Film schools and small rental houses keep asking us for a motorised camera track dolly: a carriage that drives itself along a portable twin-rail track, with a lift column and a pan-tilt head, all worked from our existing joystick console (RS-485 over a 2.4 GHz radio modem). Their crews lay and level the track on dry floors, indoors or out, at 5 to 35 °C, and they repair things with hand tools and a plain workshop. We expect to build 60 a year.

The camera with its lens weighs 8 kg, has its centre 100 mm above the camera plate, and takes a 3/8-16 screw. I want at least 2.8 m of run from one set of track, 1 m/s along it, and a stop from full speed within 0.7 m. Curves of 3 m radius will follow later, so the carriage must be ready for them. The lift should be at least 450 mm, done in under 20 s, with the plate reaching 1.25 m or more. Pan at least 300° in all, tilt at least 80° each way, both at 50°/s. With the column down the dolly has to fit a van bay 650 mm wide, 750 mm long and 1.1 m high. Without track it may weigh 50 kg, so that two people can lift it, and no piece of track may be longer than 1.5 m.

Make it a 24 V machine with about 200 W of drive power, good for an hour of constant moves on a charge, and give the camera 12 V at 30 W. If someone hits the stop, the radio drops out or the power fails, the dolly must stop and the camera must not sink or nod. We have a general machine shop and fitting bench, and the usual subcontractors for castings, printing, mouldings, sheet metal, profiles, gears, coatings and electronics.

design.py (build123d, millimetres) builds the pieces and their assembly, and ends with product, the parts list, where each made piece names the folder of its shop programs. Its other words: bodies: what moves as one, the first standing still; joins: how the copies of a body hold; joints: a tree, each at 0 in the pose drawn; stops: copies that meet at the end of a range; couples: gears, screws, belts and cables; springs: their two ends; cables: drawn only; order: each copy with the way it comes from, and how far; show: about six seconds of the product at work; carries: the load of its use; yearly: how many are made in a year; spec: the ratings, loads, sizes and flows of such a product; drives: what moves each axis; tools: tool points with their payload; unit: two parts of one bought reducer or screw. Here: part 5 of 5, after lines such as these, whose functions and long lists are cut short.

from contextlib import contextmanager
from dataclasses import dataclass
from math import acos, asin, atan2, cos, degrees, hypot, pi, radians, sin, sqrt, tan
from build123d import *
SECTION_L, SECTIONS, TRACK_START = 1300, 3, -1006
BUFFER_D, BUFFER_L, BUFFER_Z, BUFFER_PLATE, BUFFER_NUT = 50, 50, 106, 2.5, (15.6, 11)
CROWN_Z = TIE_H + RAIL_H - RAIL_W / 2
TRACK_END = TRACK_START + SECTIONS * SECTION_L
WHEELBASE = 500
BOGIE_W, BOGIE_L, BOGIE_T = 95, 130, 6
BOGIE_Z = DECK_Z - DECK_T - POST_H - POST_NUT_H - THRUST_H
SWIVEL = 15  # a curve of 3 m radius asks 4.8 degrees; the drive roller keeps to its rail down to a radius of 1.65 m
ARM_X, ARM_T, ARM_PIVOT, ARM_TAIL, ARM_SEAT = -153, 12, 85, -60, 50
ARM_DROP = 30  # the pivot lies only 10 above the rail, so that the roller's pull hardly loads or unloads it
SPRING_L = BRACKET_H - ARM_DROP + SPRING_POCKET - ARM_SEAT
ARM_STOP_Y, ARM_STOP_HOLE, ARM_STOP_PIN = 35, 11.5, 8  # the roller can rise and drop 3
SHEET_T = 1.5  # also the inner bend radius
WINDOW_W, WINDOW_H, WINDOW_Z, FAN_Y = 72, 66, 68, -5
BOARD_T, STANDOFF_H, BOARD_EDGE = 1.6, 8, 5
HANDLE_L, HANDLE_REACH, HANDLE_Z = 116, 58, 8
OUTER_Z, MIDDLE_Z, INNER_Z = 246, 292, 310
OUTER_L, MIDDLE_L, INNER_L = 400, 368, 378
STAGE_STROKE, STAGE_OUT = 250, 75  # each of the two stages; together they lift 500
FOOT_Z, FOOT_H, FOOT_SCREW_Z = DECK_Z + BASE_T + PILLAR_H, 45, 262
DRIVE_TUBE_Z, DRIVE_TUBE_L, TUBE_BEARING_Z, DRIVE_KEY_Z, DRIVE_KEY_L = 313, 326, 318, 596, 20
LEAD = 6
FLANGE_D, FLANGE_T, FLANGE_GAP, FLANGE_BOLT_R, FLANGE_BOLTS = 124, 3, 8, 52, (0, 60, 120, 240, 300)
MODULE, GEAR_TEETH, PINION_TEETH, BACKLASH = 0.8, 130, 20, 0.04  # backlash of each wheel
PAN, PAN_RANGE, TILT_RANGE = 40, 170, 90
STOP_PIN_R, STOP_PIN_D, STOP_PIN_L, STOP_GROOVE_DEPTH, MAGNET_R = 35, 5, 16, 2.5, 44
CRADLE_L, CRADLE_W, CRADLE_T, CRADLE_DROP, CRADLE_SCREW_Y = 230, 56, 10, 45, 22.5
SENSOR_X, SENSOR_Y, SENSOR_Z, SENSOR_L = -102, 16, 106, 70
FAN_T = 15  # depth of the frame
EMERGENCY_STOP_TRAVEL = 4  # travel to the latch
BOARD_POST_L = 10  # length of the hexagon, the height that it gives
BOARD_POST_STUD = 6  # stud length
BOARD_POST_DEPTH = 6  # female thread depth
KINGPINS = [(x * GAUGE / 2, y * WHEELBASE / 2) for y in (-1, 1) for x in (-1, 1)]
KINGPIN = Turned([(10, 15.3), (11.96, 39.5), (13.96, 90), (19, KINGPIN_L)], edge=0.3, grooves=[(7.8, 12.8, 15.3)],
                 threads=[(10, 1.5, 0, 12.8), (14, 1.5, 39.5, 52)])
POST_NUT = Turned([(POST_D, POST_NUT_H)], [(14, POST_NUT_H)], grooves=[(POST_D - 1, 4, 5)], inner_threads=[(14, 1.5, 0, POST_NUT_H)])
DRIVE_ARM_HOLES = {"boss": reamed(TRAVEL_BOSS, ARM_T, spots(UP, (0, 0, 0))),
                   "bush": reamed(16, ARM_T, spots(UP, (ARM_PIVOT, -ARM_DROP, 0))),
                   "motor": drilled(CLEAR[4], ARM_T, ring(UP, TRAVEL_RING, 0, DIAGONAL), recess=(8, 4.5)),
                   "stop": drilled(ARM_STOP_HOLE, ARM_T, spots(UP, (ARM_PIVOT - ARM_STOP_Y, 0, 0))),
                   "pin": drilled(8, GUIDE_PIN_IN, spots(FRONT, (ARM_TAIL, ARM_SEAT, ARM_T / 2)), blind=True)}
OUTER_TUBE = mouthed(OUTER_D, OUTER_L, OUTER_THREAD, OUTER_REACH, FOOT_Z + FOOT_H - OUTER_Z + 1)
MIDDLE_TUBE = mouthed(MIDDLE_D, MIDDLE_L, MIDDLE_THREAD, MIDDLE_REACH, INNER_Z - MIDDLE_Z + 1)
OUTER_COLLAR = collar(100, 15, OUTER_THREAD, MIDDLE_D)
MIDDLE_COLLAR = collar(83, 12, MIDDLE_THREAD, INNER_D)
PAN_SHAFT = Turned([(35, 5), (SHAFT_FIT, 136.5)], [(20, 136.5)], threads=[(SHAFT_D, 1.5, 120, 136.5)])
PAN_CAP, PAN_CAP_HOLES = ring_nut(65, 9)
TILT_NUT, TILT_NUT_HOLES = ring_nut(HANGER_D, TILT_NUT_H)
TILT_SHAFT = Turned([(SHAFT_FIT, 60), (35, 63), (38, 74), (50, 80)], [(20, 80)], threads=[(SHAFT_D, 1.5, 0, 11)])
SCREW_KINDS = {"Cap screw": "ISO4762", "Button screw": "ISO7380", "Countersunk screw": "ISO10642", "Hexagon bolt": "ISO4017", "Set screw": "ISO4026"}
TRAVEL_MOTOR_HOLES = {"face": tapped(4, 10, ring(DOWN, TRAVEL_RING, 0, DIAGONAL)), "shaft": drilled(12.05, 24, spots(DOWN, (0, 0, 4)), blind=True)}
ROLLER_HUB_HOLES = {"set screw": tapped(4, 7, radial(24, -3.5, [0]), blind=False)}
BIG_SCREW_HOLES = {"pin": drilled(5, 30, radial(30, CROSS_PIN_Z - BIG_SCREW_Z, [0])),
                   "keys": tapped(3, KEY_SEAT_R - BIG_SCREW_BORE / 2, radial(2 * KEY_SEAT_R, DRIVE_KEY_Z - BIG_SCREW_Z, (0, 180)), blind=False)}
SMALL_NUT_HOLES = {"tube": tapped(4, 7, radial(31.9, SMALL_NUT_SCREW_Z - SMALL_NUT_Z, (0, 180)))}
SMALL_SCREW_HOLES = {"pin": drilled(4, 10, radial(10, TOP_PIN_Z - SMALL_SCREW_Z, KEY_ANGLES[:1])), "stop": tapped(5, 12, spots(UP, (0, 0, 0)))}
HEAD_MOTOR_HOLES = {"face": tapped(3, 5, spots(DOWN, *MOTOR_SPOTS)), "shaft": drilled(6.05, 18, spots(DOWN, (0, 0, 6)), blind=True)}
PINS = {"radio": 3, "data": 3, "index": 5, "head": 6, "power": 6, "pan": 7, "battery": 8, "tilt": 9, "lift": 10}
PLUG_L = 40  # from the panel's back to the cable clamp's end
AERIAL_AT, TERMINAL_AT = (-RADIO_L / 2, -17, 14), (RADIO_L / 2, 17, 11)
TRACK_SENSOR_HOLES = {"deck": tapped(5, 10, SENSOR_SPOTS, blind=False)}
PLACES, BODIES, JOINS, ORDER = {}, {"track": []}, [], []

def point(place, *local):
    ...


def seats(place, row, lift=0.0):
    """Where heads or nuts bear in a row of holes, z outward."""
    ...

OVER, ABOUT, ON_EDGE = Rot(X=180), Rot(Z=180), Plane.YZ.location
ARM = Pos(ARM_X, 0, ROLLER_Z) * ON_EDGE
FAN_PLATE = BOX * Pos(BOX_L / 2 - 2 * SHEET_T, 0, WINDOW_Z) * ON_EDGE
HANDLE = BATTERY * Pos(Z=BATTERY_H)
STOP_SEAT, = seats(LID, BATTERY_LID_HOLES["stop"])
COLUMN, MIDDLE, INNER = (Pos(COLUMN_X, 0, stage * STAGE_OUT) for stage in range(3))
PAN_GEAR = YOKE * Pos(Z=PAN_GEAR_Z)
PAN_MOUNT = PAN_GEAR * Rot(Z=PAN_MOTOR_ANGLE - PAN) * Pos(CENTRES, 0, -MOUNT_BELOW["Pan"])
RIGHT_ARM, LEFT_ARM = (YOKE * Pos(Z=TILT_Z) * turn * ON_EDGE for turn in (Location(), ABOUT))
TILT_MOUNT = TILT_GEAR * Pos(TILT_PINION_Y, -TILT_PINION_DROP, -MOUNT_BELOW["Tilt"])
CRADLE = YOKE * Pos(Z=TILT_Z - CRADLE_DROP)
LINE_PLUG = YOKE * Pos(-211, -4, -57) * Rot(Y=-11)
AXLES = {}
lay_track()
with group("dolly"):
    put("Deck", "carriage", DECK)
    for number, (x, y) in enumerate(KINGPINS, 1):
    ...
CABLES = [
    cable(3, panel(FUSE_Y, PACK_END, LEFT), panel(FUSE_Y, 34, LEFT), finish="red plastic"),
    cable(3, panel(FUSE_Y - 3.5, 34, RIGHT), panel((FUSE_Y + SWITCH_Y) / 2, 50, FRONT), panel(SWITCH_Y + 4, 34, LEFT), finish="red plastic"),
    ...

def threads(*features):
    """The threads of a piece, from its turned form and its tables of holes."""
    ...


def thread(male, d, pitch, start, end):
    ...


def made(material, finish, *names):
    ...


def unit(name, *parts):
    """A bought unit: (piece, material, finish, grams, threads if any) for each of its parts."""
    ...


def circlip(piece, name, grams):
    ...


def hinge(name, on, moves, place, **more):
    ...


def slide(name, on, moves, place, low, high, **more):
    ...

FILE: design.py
ALLOY, EXTRUDED, ALLOY_SHEET = "aluminium 6061-T6", "aluminium 6063-T6", "aluminium 5052-H32"
BLACK, GREY, BRIGHT = "black anodised", "#a9b0b8 anodised", "aluminium"
BLACK_POWDER, SILVER_POWDER = "#1e1f23 paint", "#c6cacf paint"
MADE = {
    **made(EXTRUDED, BLACK, "Rail", "Tie", "Wheel carrier", "Head box", "Head box lid"),
    **made(EXTRUDED, GREY, "Outer tube", "Middle tube", "Inner tube"),
    **made(EXTRUDED, BRIGHT, "End vane"),
    **made(ALLOY, BLACK, "End post", "Deck", "Post", "Bogie plate", "Carrier spacer", "Drive bracket", "Drive arm", "Pan housing", "Pan cap",
           "Tilt nut", "Motor mount", "Pan motor can", "Tilt motor can", "Pan saddle", "Pan stop block",
           "Front yoke plate", "Rear yoke plate", "Yoke beam", "Pivot block", "Gear spacer", "Tilt hub", "Hanger", "Cradle", "Side block",
           "Box bracket", "Pan spacer"),
    **made(ALLOY, BRIGHT, "Rail pin", "Wheel hub", "Split clamp", "Outer collar", "Middle collar", "Pillar", "Column foot", "Nut carrier",
           "Drive tube", "Top plug",
           "Pan inner sleeve", "Pan outer sleeve"),
    **made("aluminium 7075-T6", BLACK, "Gear"),
    **made(ALLOY_SHEET, BLACK, "Head box top", "Socket panel"),
    **made(ALLOY_SHEET, BLACK_POWDER, "Electronics box", "Battery case", "Battery lid"),
    **made(ALLOY_SHEET, SILVER_POWDER, "Column housing", "Housing base"),
    **made("steel DC01", BLACK_POWDER, "Fan plate", "Battery foot"),
    **made("steel DC01", "zinc steel", "Pack strap"),
    **made("mild steel S235", "blackened steel", "Column flange", "Head flange", "Swivel stop"),
    **made("mild steel S235", "zinc steel", "Bearing retainer"),
    **made("brass C360", "brass", "Guide key"),
    **made("free-cutting steel 11SMnPb30", "zinc steel", "Post nut", "Wheel spacer", "Axle collar"),
    **made("stainless steel 304", "stainless steel", "Mesh shim", "Key shim"),
    **made("steel C45", "zinc steel", "Kingpin"),
    **made("steel C45", "steel", "Pan spindle", "Tilt spindle"),
    **made("steel C45", "blackened steel", "Screw stub", "Pan shaft", "Tilt shaft", "Pinion"),
    **made("acetal (POM)", "white plastic", "Outer guide bush", "Middle guide bush", "Middle guide ring", "Inner guide ring"),
    **made("rubber", "black rubber", "Tyre"),  # cast urethane, Shore 90 A
    **made("foam", "black foam", "Pack pad"),
    **made("spring steel", "steel", "Drive spring"),
    **made("FR4", "green plastic", "Controller board", "Driver board", "Head board"),
}
for name, form in {"Kingpin": KINGPIN, "Post nut": POST_NUT, "Pan shaft": PAN_SHAFT, "Pan cap": PAN_CAP, "Tilt shaft": TILT_SHAFT,
                   "Tilt nut": TILT_NUT, "Outer tube": OUTER_TUBE, "Outer collar": OUTER_COLLAR, "Middle tube": MIDDLE_TUBE,
                   "Middle collar": MIDDLE_COLLAR}.items():
    MADE[name]["threads"] = threads(form)

PLATED, RACE = "zinc alloy, nickel plated", "bearing steel 100Cr6"
BOUGHT = {
    **{name: {"bought": f"{SCREW_KINDS[kind]} {size}", "finish": "nickel"} for name in PLACES
       for kind, size in [name.rpartition(" ")[::2]] if kind in SCREW_KINDS},
    **{name: {"bought": f"spring pin ISO 8752 {d} x {length}", "material": "spring steel", "finish": "blackened steel",
              "grams": round(0.004 * d * d * length, 1)}
       for name in PLACES if name.startswith("Spring pin") for d, length in [map(int, name.split()[2].split("x"))]},
    **{f"Nut M{m}": {"bought": f"ISO4032 M{m}", "finish": "nickel"} for m in (4, 5, 8)},
    **{f"Lock nut M{m}": {"bought": f"ISO7040 M{m}", "finish": "nickel"} for m in (8, 10)},
    **{f"Bearing {size} {part}": {"bought": f"BEARING {size}"} for size in (608, 6203, 6802) for part in ("inner", "outer")},
    "Magnet": {"bought": "MAGNET 6x3"},
    "Supply socket": {"bought": "JACK 5.5x2.1"},
    "Supply socket nut": {"bought": "ISO4035 M8x1"},
    **{name: {"bought": f"nylon P-clip {d} mm, 10 wide, M4, black", "material": "PA6", "finish": "black plastic", "grams": 0.6, "flexible": True}
       for name, d in [("Cable clip", 5), ("Lead clip", 4)]},
    "Clinch nut": {"bought": "CLINCH M3"},
    "Clinch standoff": {"bought": f"STANDOFF M3x{STANDOFF_H}"},
    **unit("male-female hexagon standoff M3 x 10 + 6, 5.5 across flats, brass",
           ("Board post", "brass", "brass", 2.23,
            thread(True, 3, 0.5, -0.75, -BOARD_POST_STUD) + thread(False, 3, 0.5, BOARD_POST_L, BOARD_POST_L - BOARD_POST_DEPTH))),
    **unit("ball bearing 6906-2RS, 30 x 47 x 9", ("Bearing 6906 inner", RACE, "steel", 17), ("Bearing 6906 outer", RACE, "steel", 31)),
    **unit("ball bearing 6808-2RS, 40 x 52 x 7", ("Bearing 6808 inner", RACE, "steel", 13), ("Bearing 6808 outer", RACE, "steel", 20)),
    **unit("thrust ball bearing 51201, 12 x 28 x 11", ("Thrust housing washer", RACE, "steel", 12), ("Thrust balls", RACE, "steel", 9),
           ("Thrust shaft washer", RACE, "steel", 13)),
    **circlip("Shaft circlip 17", "shaft circlip DIN 471 17 x 1, groove 16.2 x 1.1", 0.8),
    **circlip("Shaft circlip 40", "shaft snap ring SW 40, without lugs, 2.3 x 1.5, groove 39 x 1.6", 3.3),
    **circlip("Bore circlip 47", "bore circlip DIN 472 47 x 1.75, groove 49.5 x 1.85", 6),
    **circlip("Bore circlip 52", "bore snap ring SB 52, without lugs, 2.3 x 1.5, groove 53.2 x 1.6", 4),
    **unit("flanged sintered bush 12 x 18 x 8, flange 24 x 3", ("Kingpin bush", "sintered bronze", "bronze", 11.4)),
    **unit("flanged sintered bush 10 x 16 x 16, flange 22 x 3", ("Arm bush", "sintered bronze", "bronze", 17)),
    **unit("shoulder screw 10 x 16, M8, ISO 7379, 12.9", ("Shoulder screw", "steel", "blackened steel", 25, thread(True, 8, 1.25, 0, -13))),
    **unit("large washer ISO 7093 M5, 15 x 1.2", ("Stop washer", "steel", "zinc steel", 1.5)),
    **unit("hexagon spacer nut M5 x 8", ("Flange spacer", "steel", "zinc steel", 2.3, thread(False, 5, 0.8, 0, FLANGE_GAP))),
    **unit("parallel key DIN 6885 C 8 x 7 x 20", ("Drive key", "steel C45", "steel", 7)),
    **unit("rubber foot 25 x 12, screw hole M5, 14 kg", ("Rubber foot", "rubber", "black rubber", 5.2),
           ("Rubber foot washer", "zinc steel", "zinc steel", 0.8)),
    **unit("rubber buffer mount 50 x 50 M10, two tapped holes", ("Buffer", "rubber", "black rubber", 99),
           *[(f"Buffer {side}", "zinc steel", "zinc steel", 43.3, thread(False, 10, 1.5, 0, 10)) for side in ("back", "face")]),
    **unit("toggle latch 90 x 30, wire bail, zinc steel, 1000 N",
           *[(f"Latch {part}", "zinc steel", "zinc steel", g) for part, g in [("base", 16.2), ("lever", 22.3), ("bail", 9.1)]]),
    **unit("catch plate for toggle latch 90, 30 wide, zinc steel, 1500 N", ("Catch plate", "zinc steel", "zinc steel", 8)),
    **unit("strain-relief grommet for a 5 mm lead, 8 mm hole, 2 mm panel", ("Housing grommet", "rubber", "light grey rubber", 0.3)),
    **unit("strain-relief grommet for a 2.5 mm lead, 5 mm hole, 4 mm wall", ("Can grommet", "rubber", "black rubber", 0.2)),
    **unit("planetary gear motor 52 mm, 24 V, 100 W, 5.5 A, 10:1, 300 rpm, 2.6 N m, encoder, spring-applied brake 0.25 N m",
           ("Travel motor", "steel", "zinc steel", 1750, threads(TRAVEL_MOTOR_HOLES)), ("Travel motor shaft", "steel C45", "steel", 55)),
    **unit("polyurethane drive roller 80 x 40, bore 12", ("Roller hub", "aluminium", "aluminium", 300, threads(ROLLER_HUB_HOLES)),
           ("Roller tread", "polyurethane rubber", "black rubber", 105)),
    **unit("worm gear motor 24 V, 60 W, 3.5 A, 20:1, 150 rpm, 2.1 N m, with Hall counter and two limit switches",
           ("Lift motor", "steel and zinc", "zinc steel", 950), ("Lift motor shaft", "steel C45", "steel", 24)),
    **unit("claw coupling 25 x 24, D bores 10, 5 N m", ("Coupling", "aluminium", "aluminium", 26)),
    **unit("hollow lead screw Tr30 x 6 P3 with flanged nut, whirled on 30 x 7 tube, ends machined",
           ("Hollow screw", "steel C45", "steel", 1110, threads(BIG_SCREW_HOLES)), ("Large nut", "acetal (POM)", "white plastic", 45)),
    **unit("lead screw Tr14 x 6 P3 with flanged nut, rolled, ends machined",
           ("Inner screw", "steel C45", "steel", 290, threads(SMALL_SCREW_HOLES)), ("Small nut", "bronze", "bronze", 195, threads(SMALL_NUT_HOLES))),
    **unit("gear motor 37 mm, 24 V, 15 W, 0.7 A, 50:1, 65 rpm, 1 N m, encoder",
           ("Pan motor", "steel", "zinc steel", 210, threads(HEAD_MOTOR_HOLES)), ("Pan motor shaft", "steel", "steel", 7)),
    **unit("gear motor 37 mm, 24 V, 15 W, 0.7 A, 50:1, 65 rpm, 1 N m, encoder, spring-applied brake 0.05 N m",
           ("Tilt motor", "steel", "zinc steel", 260, threads(HEAD_MOTOR_HOLES)), ("Tilt motor shaft", "steel", "steel", 7)),
    **{piece: entry for pins in sorted(set(PINS.values())) for piece, entry in {
        **unit(f"GX16-{pins} panel socket, 5 A a pin", (f"Panel socket {pins}-pole", PLATED, "nickel", 12, thread(True, 16, 1, 0, 11.5))),
        **unit(f"GX16-{pins} cable plug, 5 A a pin", (f"Plug {pins}-pole", PLATED, "nickel", 24, thread(False, 16, 1, 4.5, 11.5)))}.items()},
    **unit("panel nut M16 x 1", ("Socket nut", "brass", "nickel", 1.4, thread(False, 16, 1, 0, 2))),
    **unit(f"GX16-{PINS['head']} in-line socket, 5 A a pin", ("Line socket", PLATED, "nickel", 24, thread(True, 16, 1, 0, 11.5))),
    **unit("radio modem 2.4 GHz, RS-485, 8 to 30 V, 100 mW",
           ("Radio", "aluminium", BLACK, 130, [{"male": True, "d": 6.35, "pitch": 0.706, "from": AERIAL_AT, "to": point(Pos(AERIAL_AT), -8, 0, 0)}]),
           ("Radio terminal", "PA6", "#3f9a6c plastic", 5)),
    **unit("whip aerial 2.4 GHz, SMA", ("Aerial", "ABS", "black plastic", 12,
                                        [{"male": False, "d": 6.35, "pitch": 0.706, "from": [0, 0, 0], "to": [-8, 0, 0]}])),
    **unit("photoelectric sensor, background suppression to 200 mm, NPN, 10 to 30 V",
           ("Track sensor", "zinc", BLACK, 35, threads(TRACK_SENSOR_HOLES))),
    **unit("photoelectric sensor, background suppression to 200 mm, NPN normally closed, 10 to 30 V", ("End sensor", "zinc", BLACK, 35)),
    **unit("Hall sensor M6 x 20, NPN, 4.5 to 24 V", ("Hall switch", "brass", "nickel", 4, thread(True, 6, 1, 0, 20))),
    **unit("axial fan 60 x 60 x 15, 24 V, 2 W", ("Fan frame", "PBT-GF30", "black plastic", 24.4), ("Fan rotor", "PBT-GF30", "#27509a plastic", 16.8)),
    **unit("wire fan guard 60", ("Fan guard", "steel", "chrome", 9)),
    **unit("folding case handle 116", ("Handle base", "steel", "chrome", 85), ("Handle bail", "steel", "chrome", 95),
           ("Handle grip", "PVC", "black plastic", 18)),
    **unit("lithium-ion pack 7S6P, 24 V, 15 Ah, with protection board and thermistor", ("Cell pack", "cells in a PVC sleeve", "blue plastic", 2300)),

    **unit("cable gland M12 x 1.5", ("Gland", "PA6", "black plastic", 4, thread(True, 12, 1.5, 0, -8))),
    **unit("panel nut M12 x 1.5", ("Gland nut", "PA6", "black plastic", 0.6, thread(False, 12, 1.5, 0, 4))),
    **unit("latching push switch 19 mm, 36 V, 20 A", ("Main switch", "stainless steel", "steel", 24, thread(True, 19, 1, 0, -14))),
    **unit("panel nut M19 x 1", ("Main switch nut", "brass", "nickel", 3, thread(False, 19, 1, 0, 3))),
    **unit("panel fuse holder with fuse 15 A", ("Fuse holder", "bakelite", "black plastic", 8, thread(True, 12, 1, 0, -10))),
    **unit("panel nut M12 x 1", ("Fuse holder nut", "brass", "nickel", 2, thread(False, 12, 1, 0, 3))),
    **unit("emergency stop button 16 mm, 30 mm head, twist release, 2 NC",
           ("Stop body", "PA6", "black plastic", 5, thread(True, 16, 1, -9.5, -0.5)), ("Stop button", "PA6", "red plastic", 6),
           ("Stop nut", "PA6", "grey plastic", 1.5, thread(False, 16, 1, -SHEET_T - 3.9, -SHEET_T)), ("Stop contacts", "PA6", "grey plastic", 5)),
    **unit("inductive sensor M12 x 1, 10 mm on all metals, NPN, 10 to 30 V",
           ("Index sensor", "brass", "nickel", 30, thread(True, 12, 1, 0, SENSOR_L - 6)), ("Index sensor tip", "PBT", "#d98a5a plastic", 1)),
    **unit("sensor lock nut M12 x 1", ("Index sensor nut", "steel", "blackened steel", 4, thread(False, 12, 1, 0, 4))),
    **unit("captive camera screw 3/8-16 UNC", ("Camera screw", "stainless steel", "steel", 10)),
}

TRAVEL = [TRACK_START + BUFFER_L + (WHEELBASE + BOGIE_L) / 2, TRACK_END - BUFFER_L - (WHEELBASE + BOGIE_L) / 2]
STAGE = [-STAGE_OUT, STAGE_STROKE - STAGE_OUT]
ARM_SWING = degrees((ARM_STOP_HOLE - ARM_STOP_PIN - 0.04) / 2 / hypot(ARM_STOP_Y, ARM_DROP))
HEAD_RATIO = GEAR_TEETH / PINION_TEETH
SPRING_SEAT, = seats(ARM, DRIVE_ARM_HOLES["pin"])

product = {
    "name": "Motorised camera track dolly",
    "yearly": 60,
    "pieces": {**MADE, **BOUGHT},
    "bodies": BODIES,
    "joins": JOINS,
    "joints": [
        slide("travel", "track", "carriage", Pos(Z=CROWN_Z) * Rot(X=-90), *TRAVEL, lifts_off=True),
        # The rail steers each bogie; off the track its stop keeps it straight enough to seat itself.
        *[hinge(f"swivel {k}", "carriage", f"bogie {k}", Pos(x, y, BOGIE_Z), range=[-SWIVEL, SWIVEL], holds_by="load")
          for k, (x, y) in enumerate(KINGPINS, 1)],
        *[hinge(wheel, bogie, wheel, place) for wheel, (bogie, place) in AXLES.items()],
        hinge("drive arm", "carriage", "drive arm", ARM * Pos(ARM_PIVOT, -ARM_DROP) * OVER, range=[-ARM_SWING, ARM_SWING]),
        hinge("roller", "drive arm", "roller", ARM),
        # Both stages move together, so the head goes twice as far as "lift": 500 in all, at 30 mm/s.
        slide("lift", "carriage", "middle tube", COLUMN * Pos(Z=OUTER_Z + OUTER_L), *STAGE),
        slide("upper lift", "middle tube", "inner tube", MIDDLE * Pos(Z=MIDDLE_Z + MIDDLE_L), *STAGE),
        hinge("lift screw", "carriage", "lift screw", COLUMN * Pos(Z=FOOT_Z + FOOT_H)),
        hinge("drive tube", "middle tube", "drive tube", MIDDLE * Pos(Z=TUBE_BEARING_Z)),
        hinge("pan", "inner tube", "yoke", PAN_GEAR, range=[-PAN_RANGE - PAN, PAN_RANGE - PAN]),
        hinge("pan pinion", "inner tube", "pan pinion", PAN_MOUNT),
        hinge("tilt", "yoke", "cradle", RIGHT_ARM, range=[-TILT_RANGE, TILT_RANGE]),
        hinge("tilt pinion", "yoke", "tilt pinion", TILT_MOUNT),
        hinge("line plug", "yoke", "line plug", LINE_PLUG * Pos(Z=PLUG_L), slack=True),  # it hangs in its cable and swings every way
        hinge("fan", "carriage", "fan rotor", FAN_PLATE * Pos(FAN_Y, 0, -FAN_T)),
        hinge("handle", "carriage", "handle", HANDLE * Pos(Z=HANDLE_Z) * ON_EDGE, range=[0, 180], holds_by="hand"),
        slide("stop button", "carriage", "stop button", STOP_SEAT * OVER, 0, EMERGENCY_STOP_TRAVEL, holds_by=["Stop body-1", "Stop button-1"]),
    ],
    "stops": [
        {"joint": "travel", "at": TRAVEL[0], "between": ["Bogie plate-1", "Buffer face-1"]},
        {"joint": "travel", "at": TRAVEL[1], "between": ["Bogie plate-3", "Buffer face-3"]},
        *[{"joint": f"swivel {k}", "at": angle, "between": [f"Carrier spacer-{2 * k}", f"Swivel stop-{k}"]}
          for k in range(1, len(KINGPINS) + 1) for angle in (-SWIVEL, SWIVEL)],
        *[{"joint": "pan", "at": angle - PAN, "between": ["Gear-1", f"Spring pin {STOP_PIN_D}x{STOP_PIN_L}-1"]} for angle in (-PAN_RANGE, PAN_RANGE)],
        *[{"joint": "drive arm", "at": angle, "between": ["Drive arm-1", f"Spring pin {ARM_STOP_PIN}x30-1"]} for angle in (-ARM_SWING, ARM_SWING)],
        {"joint": "lift", "at": STAGE[0], "between": ["Large nut-1", "Bearing retainer-1"]},
        {"joint": "lift", "at": STAGE[1], "between": ["Drive tube-1", "Drive key-1"]},
        {"joint": "upper lift", "at": STAGE[0], "between": ["Inner tube-1", "Nut carrier-1"]},
        {"joint": "upper lift", "at": STAGE[1], "between": ["Stop washer-1", "Small nut-1"]},
    ],
    "couples": [
        {"follows": "roller", "drive": "travel", "between": ["Roller tread-1", "Rail-1"], "friction": True},
        *[{"follows": wheel, "drive": "travel", "between": [f"Tyre-{k}", f"Rail-{1 + (x > 0) + 2 * (y > TRACK_START + SECTION_L)}"], "friction": True}
          for k, (wheel, (_, place)) in enumerate(AXLES.items(), 1) for x, y, _ in [point(place)]],
        {"follows": "lift screw", "drive": "lift", "ratio": -360 / LEAD, "between": ["Hollow screw-1", "Large nut-1"], "unit": True},
        {"follows": "drive tube", "drive": "lift screw", "ratio": 1, "between": ["Drive tube-1", "Drive key-1"]},
        {"follows": "upper lift", "drive": "drive tube", "ratio": -LEAD / 360, "between": ["Inner screw-1", "Small nut-1"], "unit": True},
        {"follows": "pan pinion", "drive": "pan", "ratio": -HEAD_RATIO, "between": ["Pinion-1", "Gear-1"]},
        {"follows": "tilt pinion", "drive": "tilt", "ratio": -HEAD_RATIO, "between": ["Pinion-2", "Gear-2"]},
    ],
    "springs": [{"copy": "Drive spring-1", "from": ["drive arm", point(SPRING_SEAT)], "to": ["carriage", point(SPRING_SEAT, 0, 0, SPRING_L)]}],
    "drives": [
        # The motor gives 65 N at the rail and its brake 62. The roller, pressed with 135 N, grips to 75 either way at a friction of 0.6.
        {"joint": "travel", "by": ["Travel motor-1", "Travel motor shaft-1"], "rated": 55, "peak": 65, "speed": 1200, "brake": True},
        # 2.1 N m on both screws lifts 430 N at the head, which counts twice at this joint.
        # There is no brake: the Tr30 screw locks itself, at a lead angle of 4 degrees
        {"joint": "lift", "by": ["Lift motor-1", "Lift motor shaft-1"], "rated": 800, "peak": 1200, "speed": 15, "brake": True},
        {"joint": "pan", "by": ["Pan motor-1", "Pan motor shaft-1"], "rated": 6, "peak": 12, "speed": 60},
        # The motor's brake holds 16 N m at the cradle.
        {"joint": "tilt", "by": ["Tilt motor-1", "Tilt motor shaft-1"], "rated": 6, "peak": 12, "speed": 60, "brake": True},
    ],
    # The camera's centre is taken 100 above the platform, which asks 4.7 N m at full tilt.
    "tools": [{"on": "Cradle-1", "at": point(CRADLE, 0, 0, CRADLE_T / 2 + 100), "payload_kg": 8}],
    "carries": [{"on": ["Cradle-1"], "newtons": 80}],
    "cables": CABLES,
    "order": ORDER,
    "show": [
        {"move": {"travel": 700, "lift": STAGE[1], "pan": -50, "tilt": 25}, "seconds": 3},
        {"move": {"travel": 250, "lift": -40, "pan": 35, "tilt": -70}, "seconds": 2.5},
        {"move": {"travel": 0, "lift": 0, "pan": 0, "tilt": 0}, "seconds": 1.5},
    ],
    "spec": {"grams": 49000, "volts": 24, "watts": 200},
}
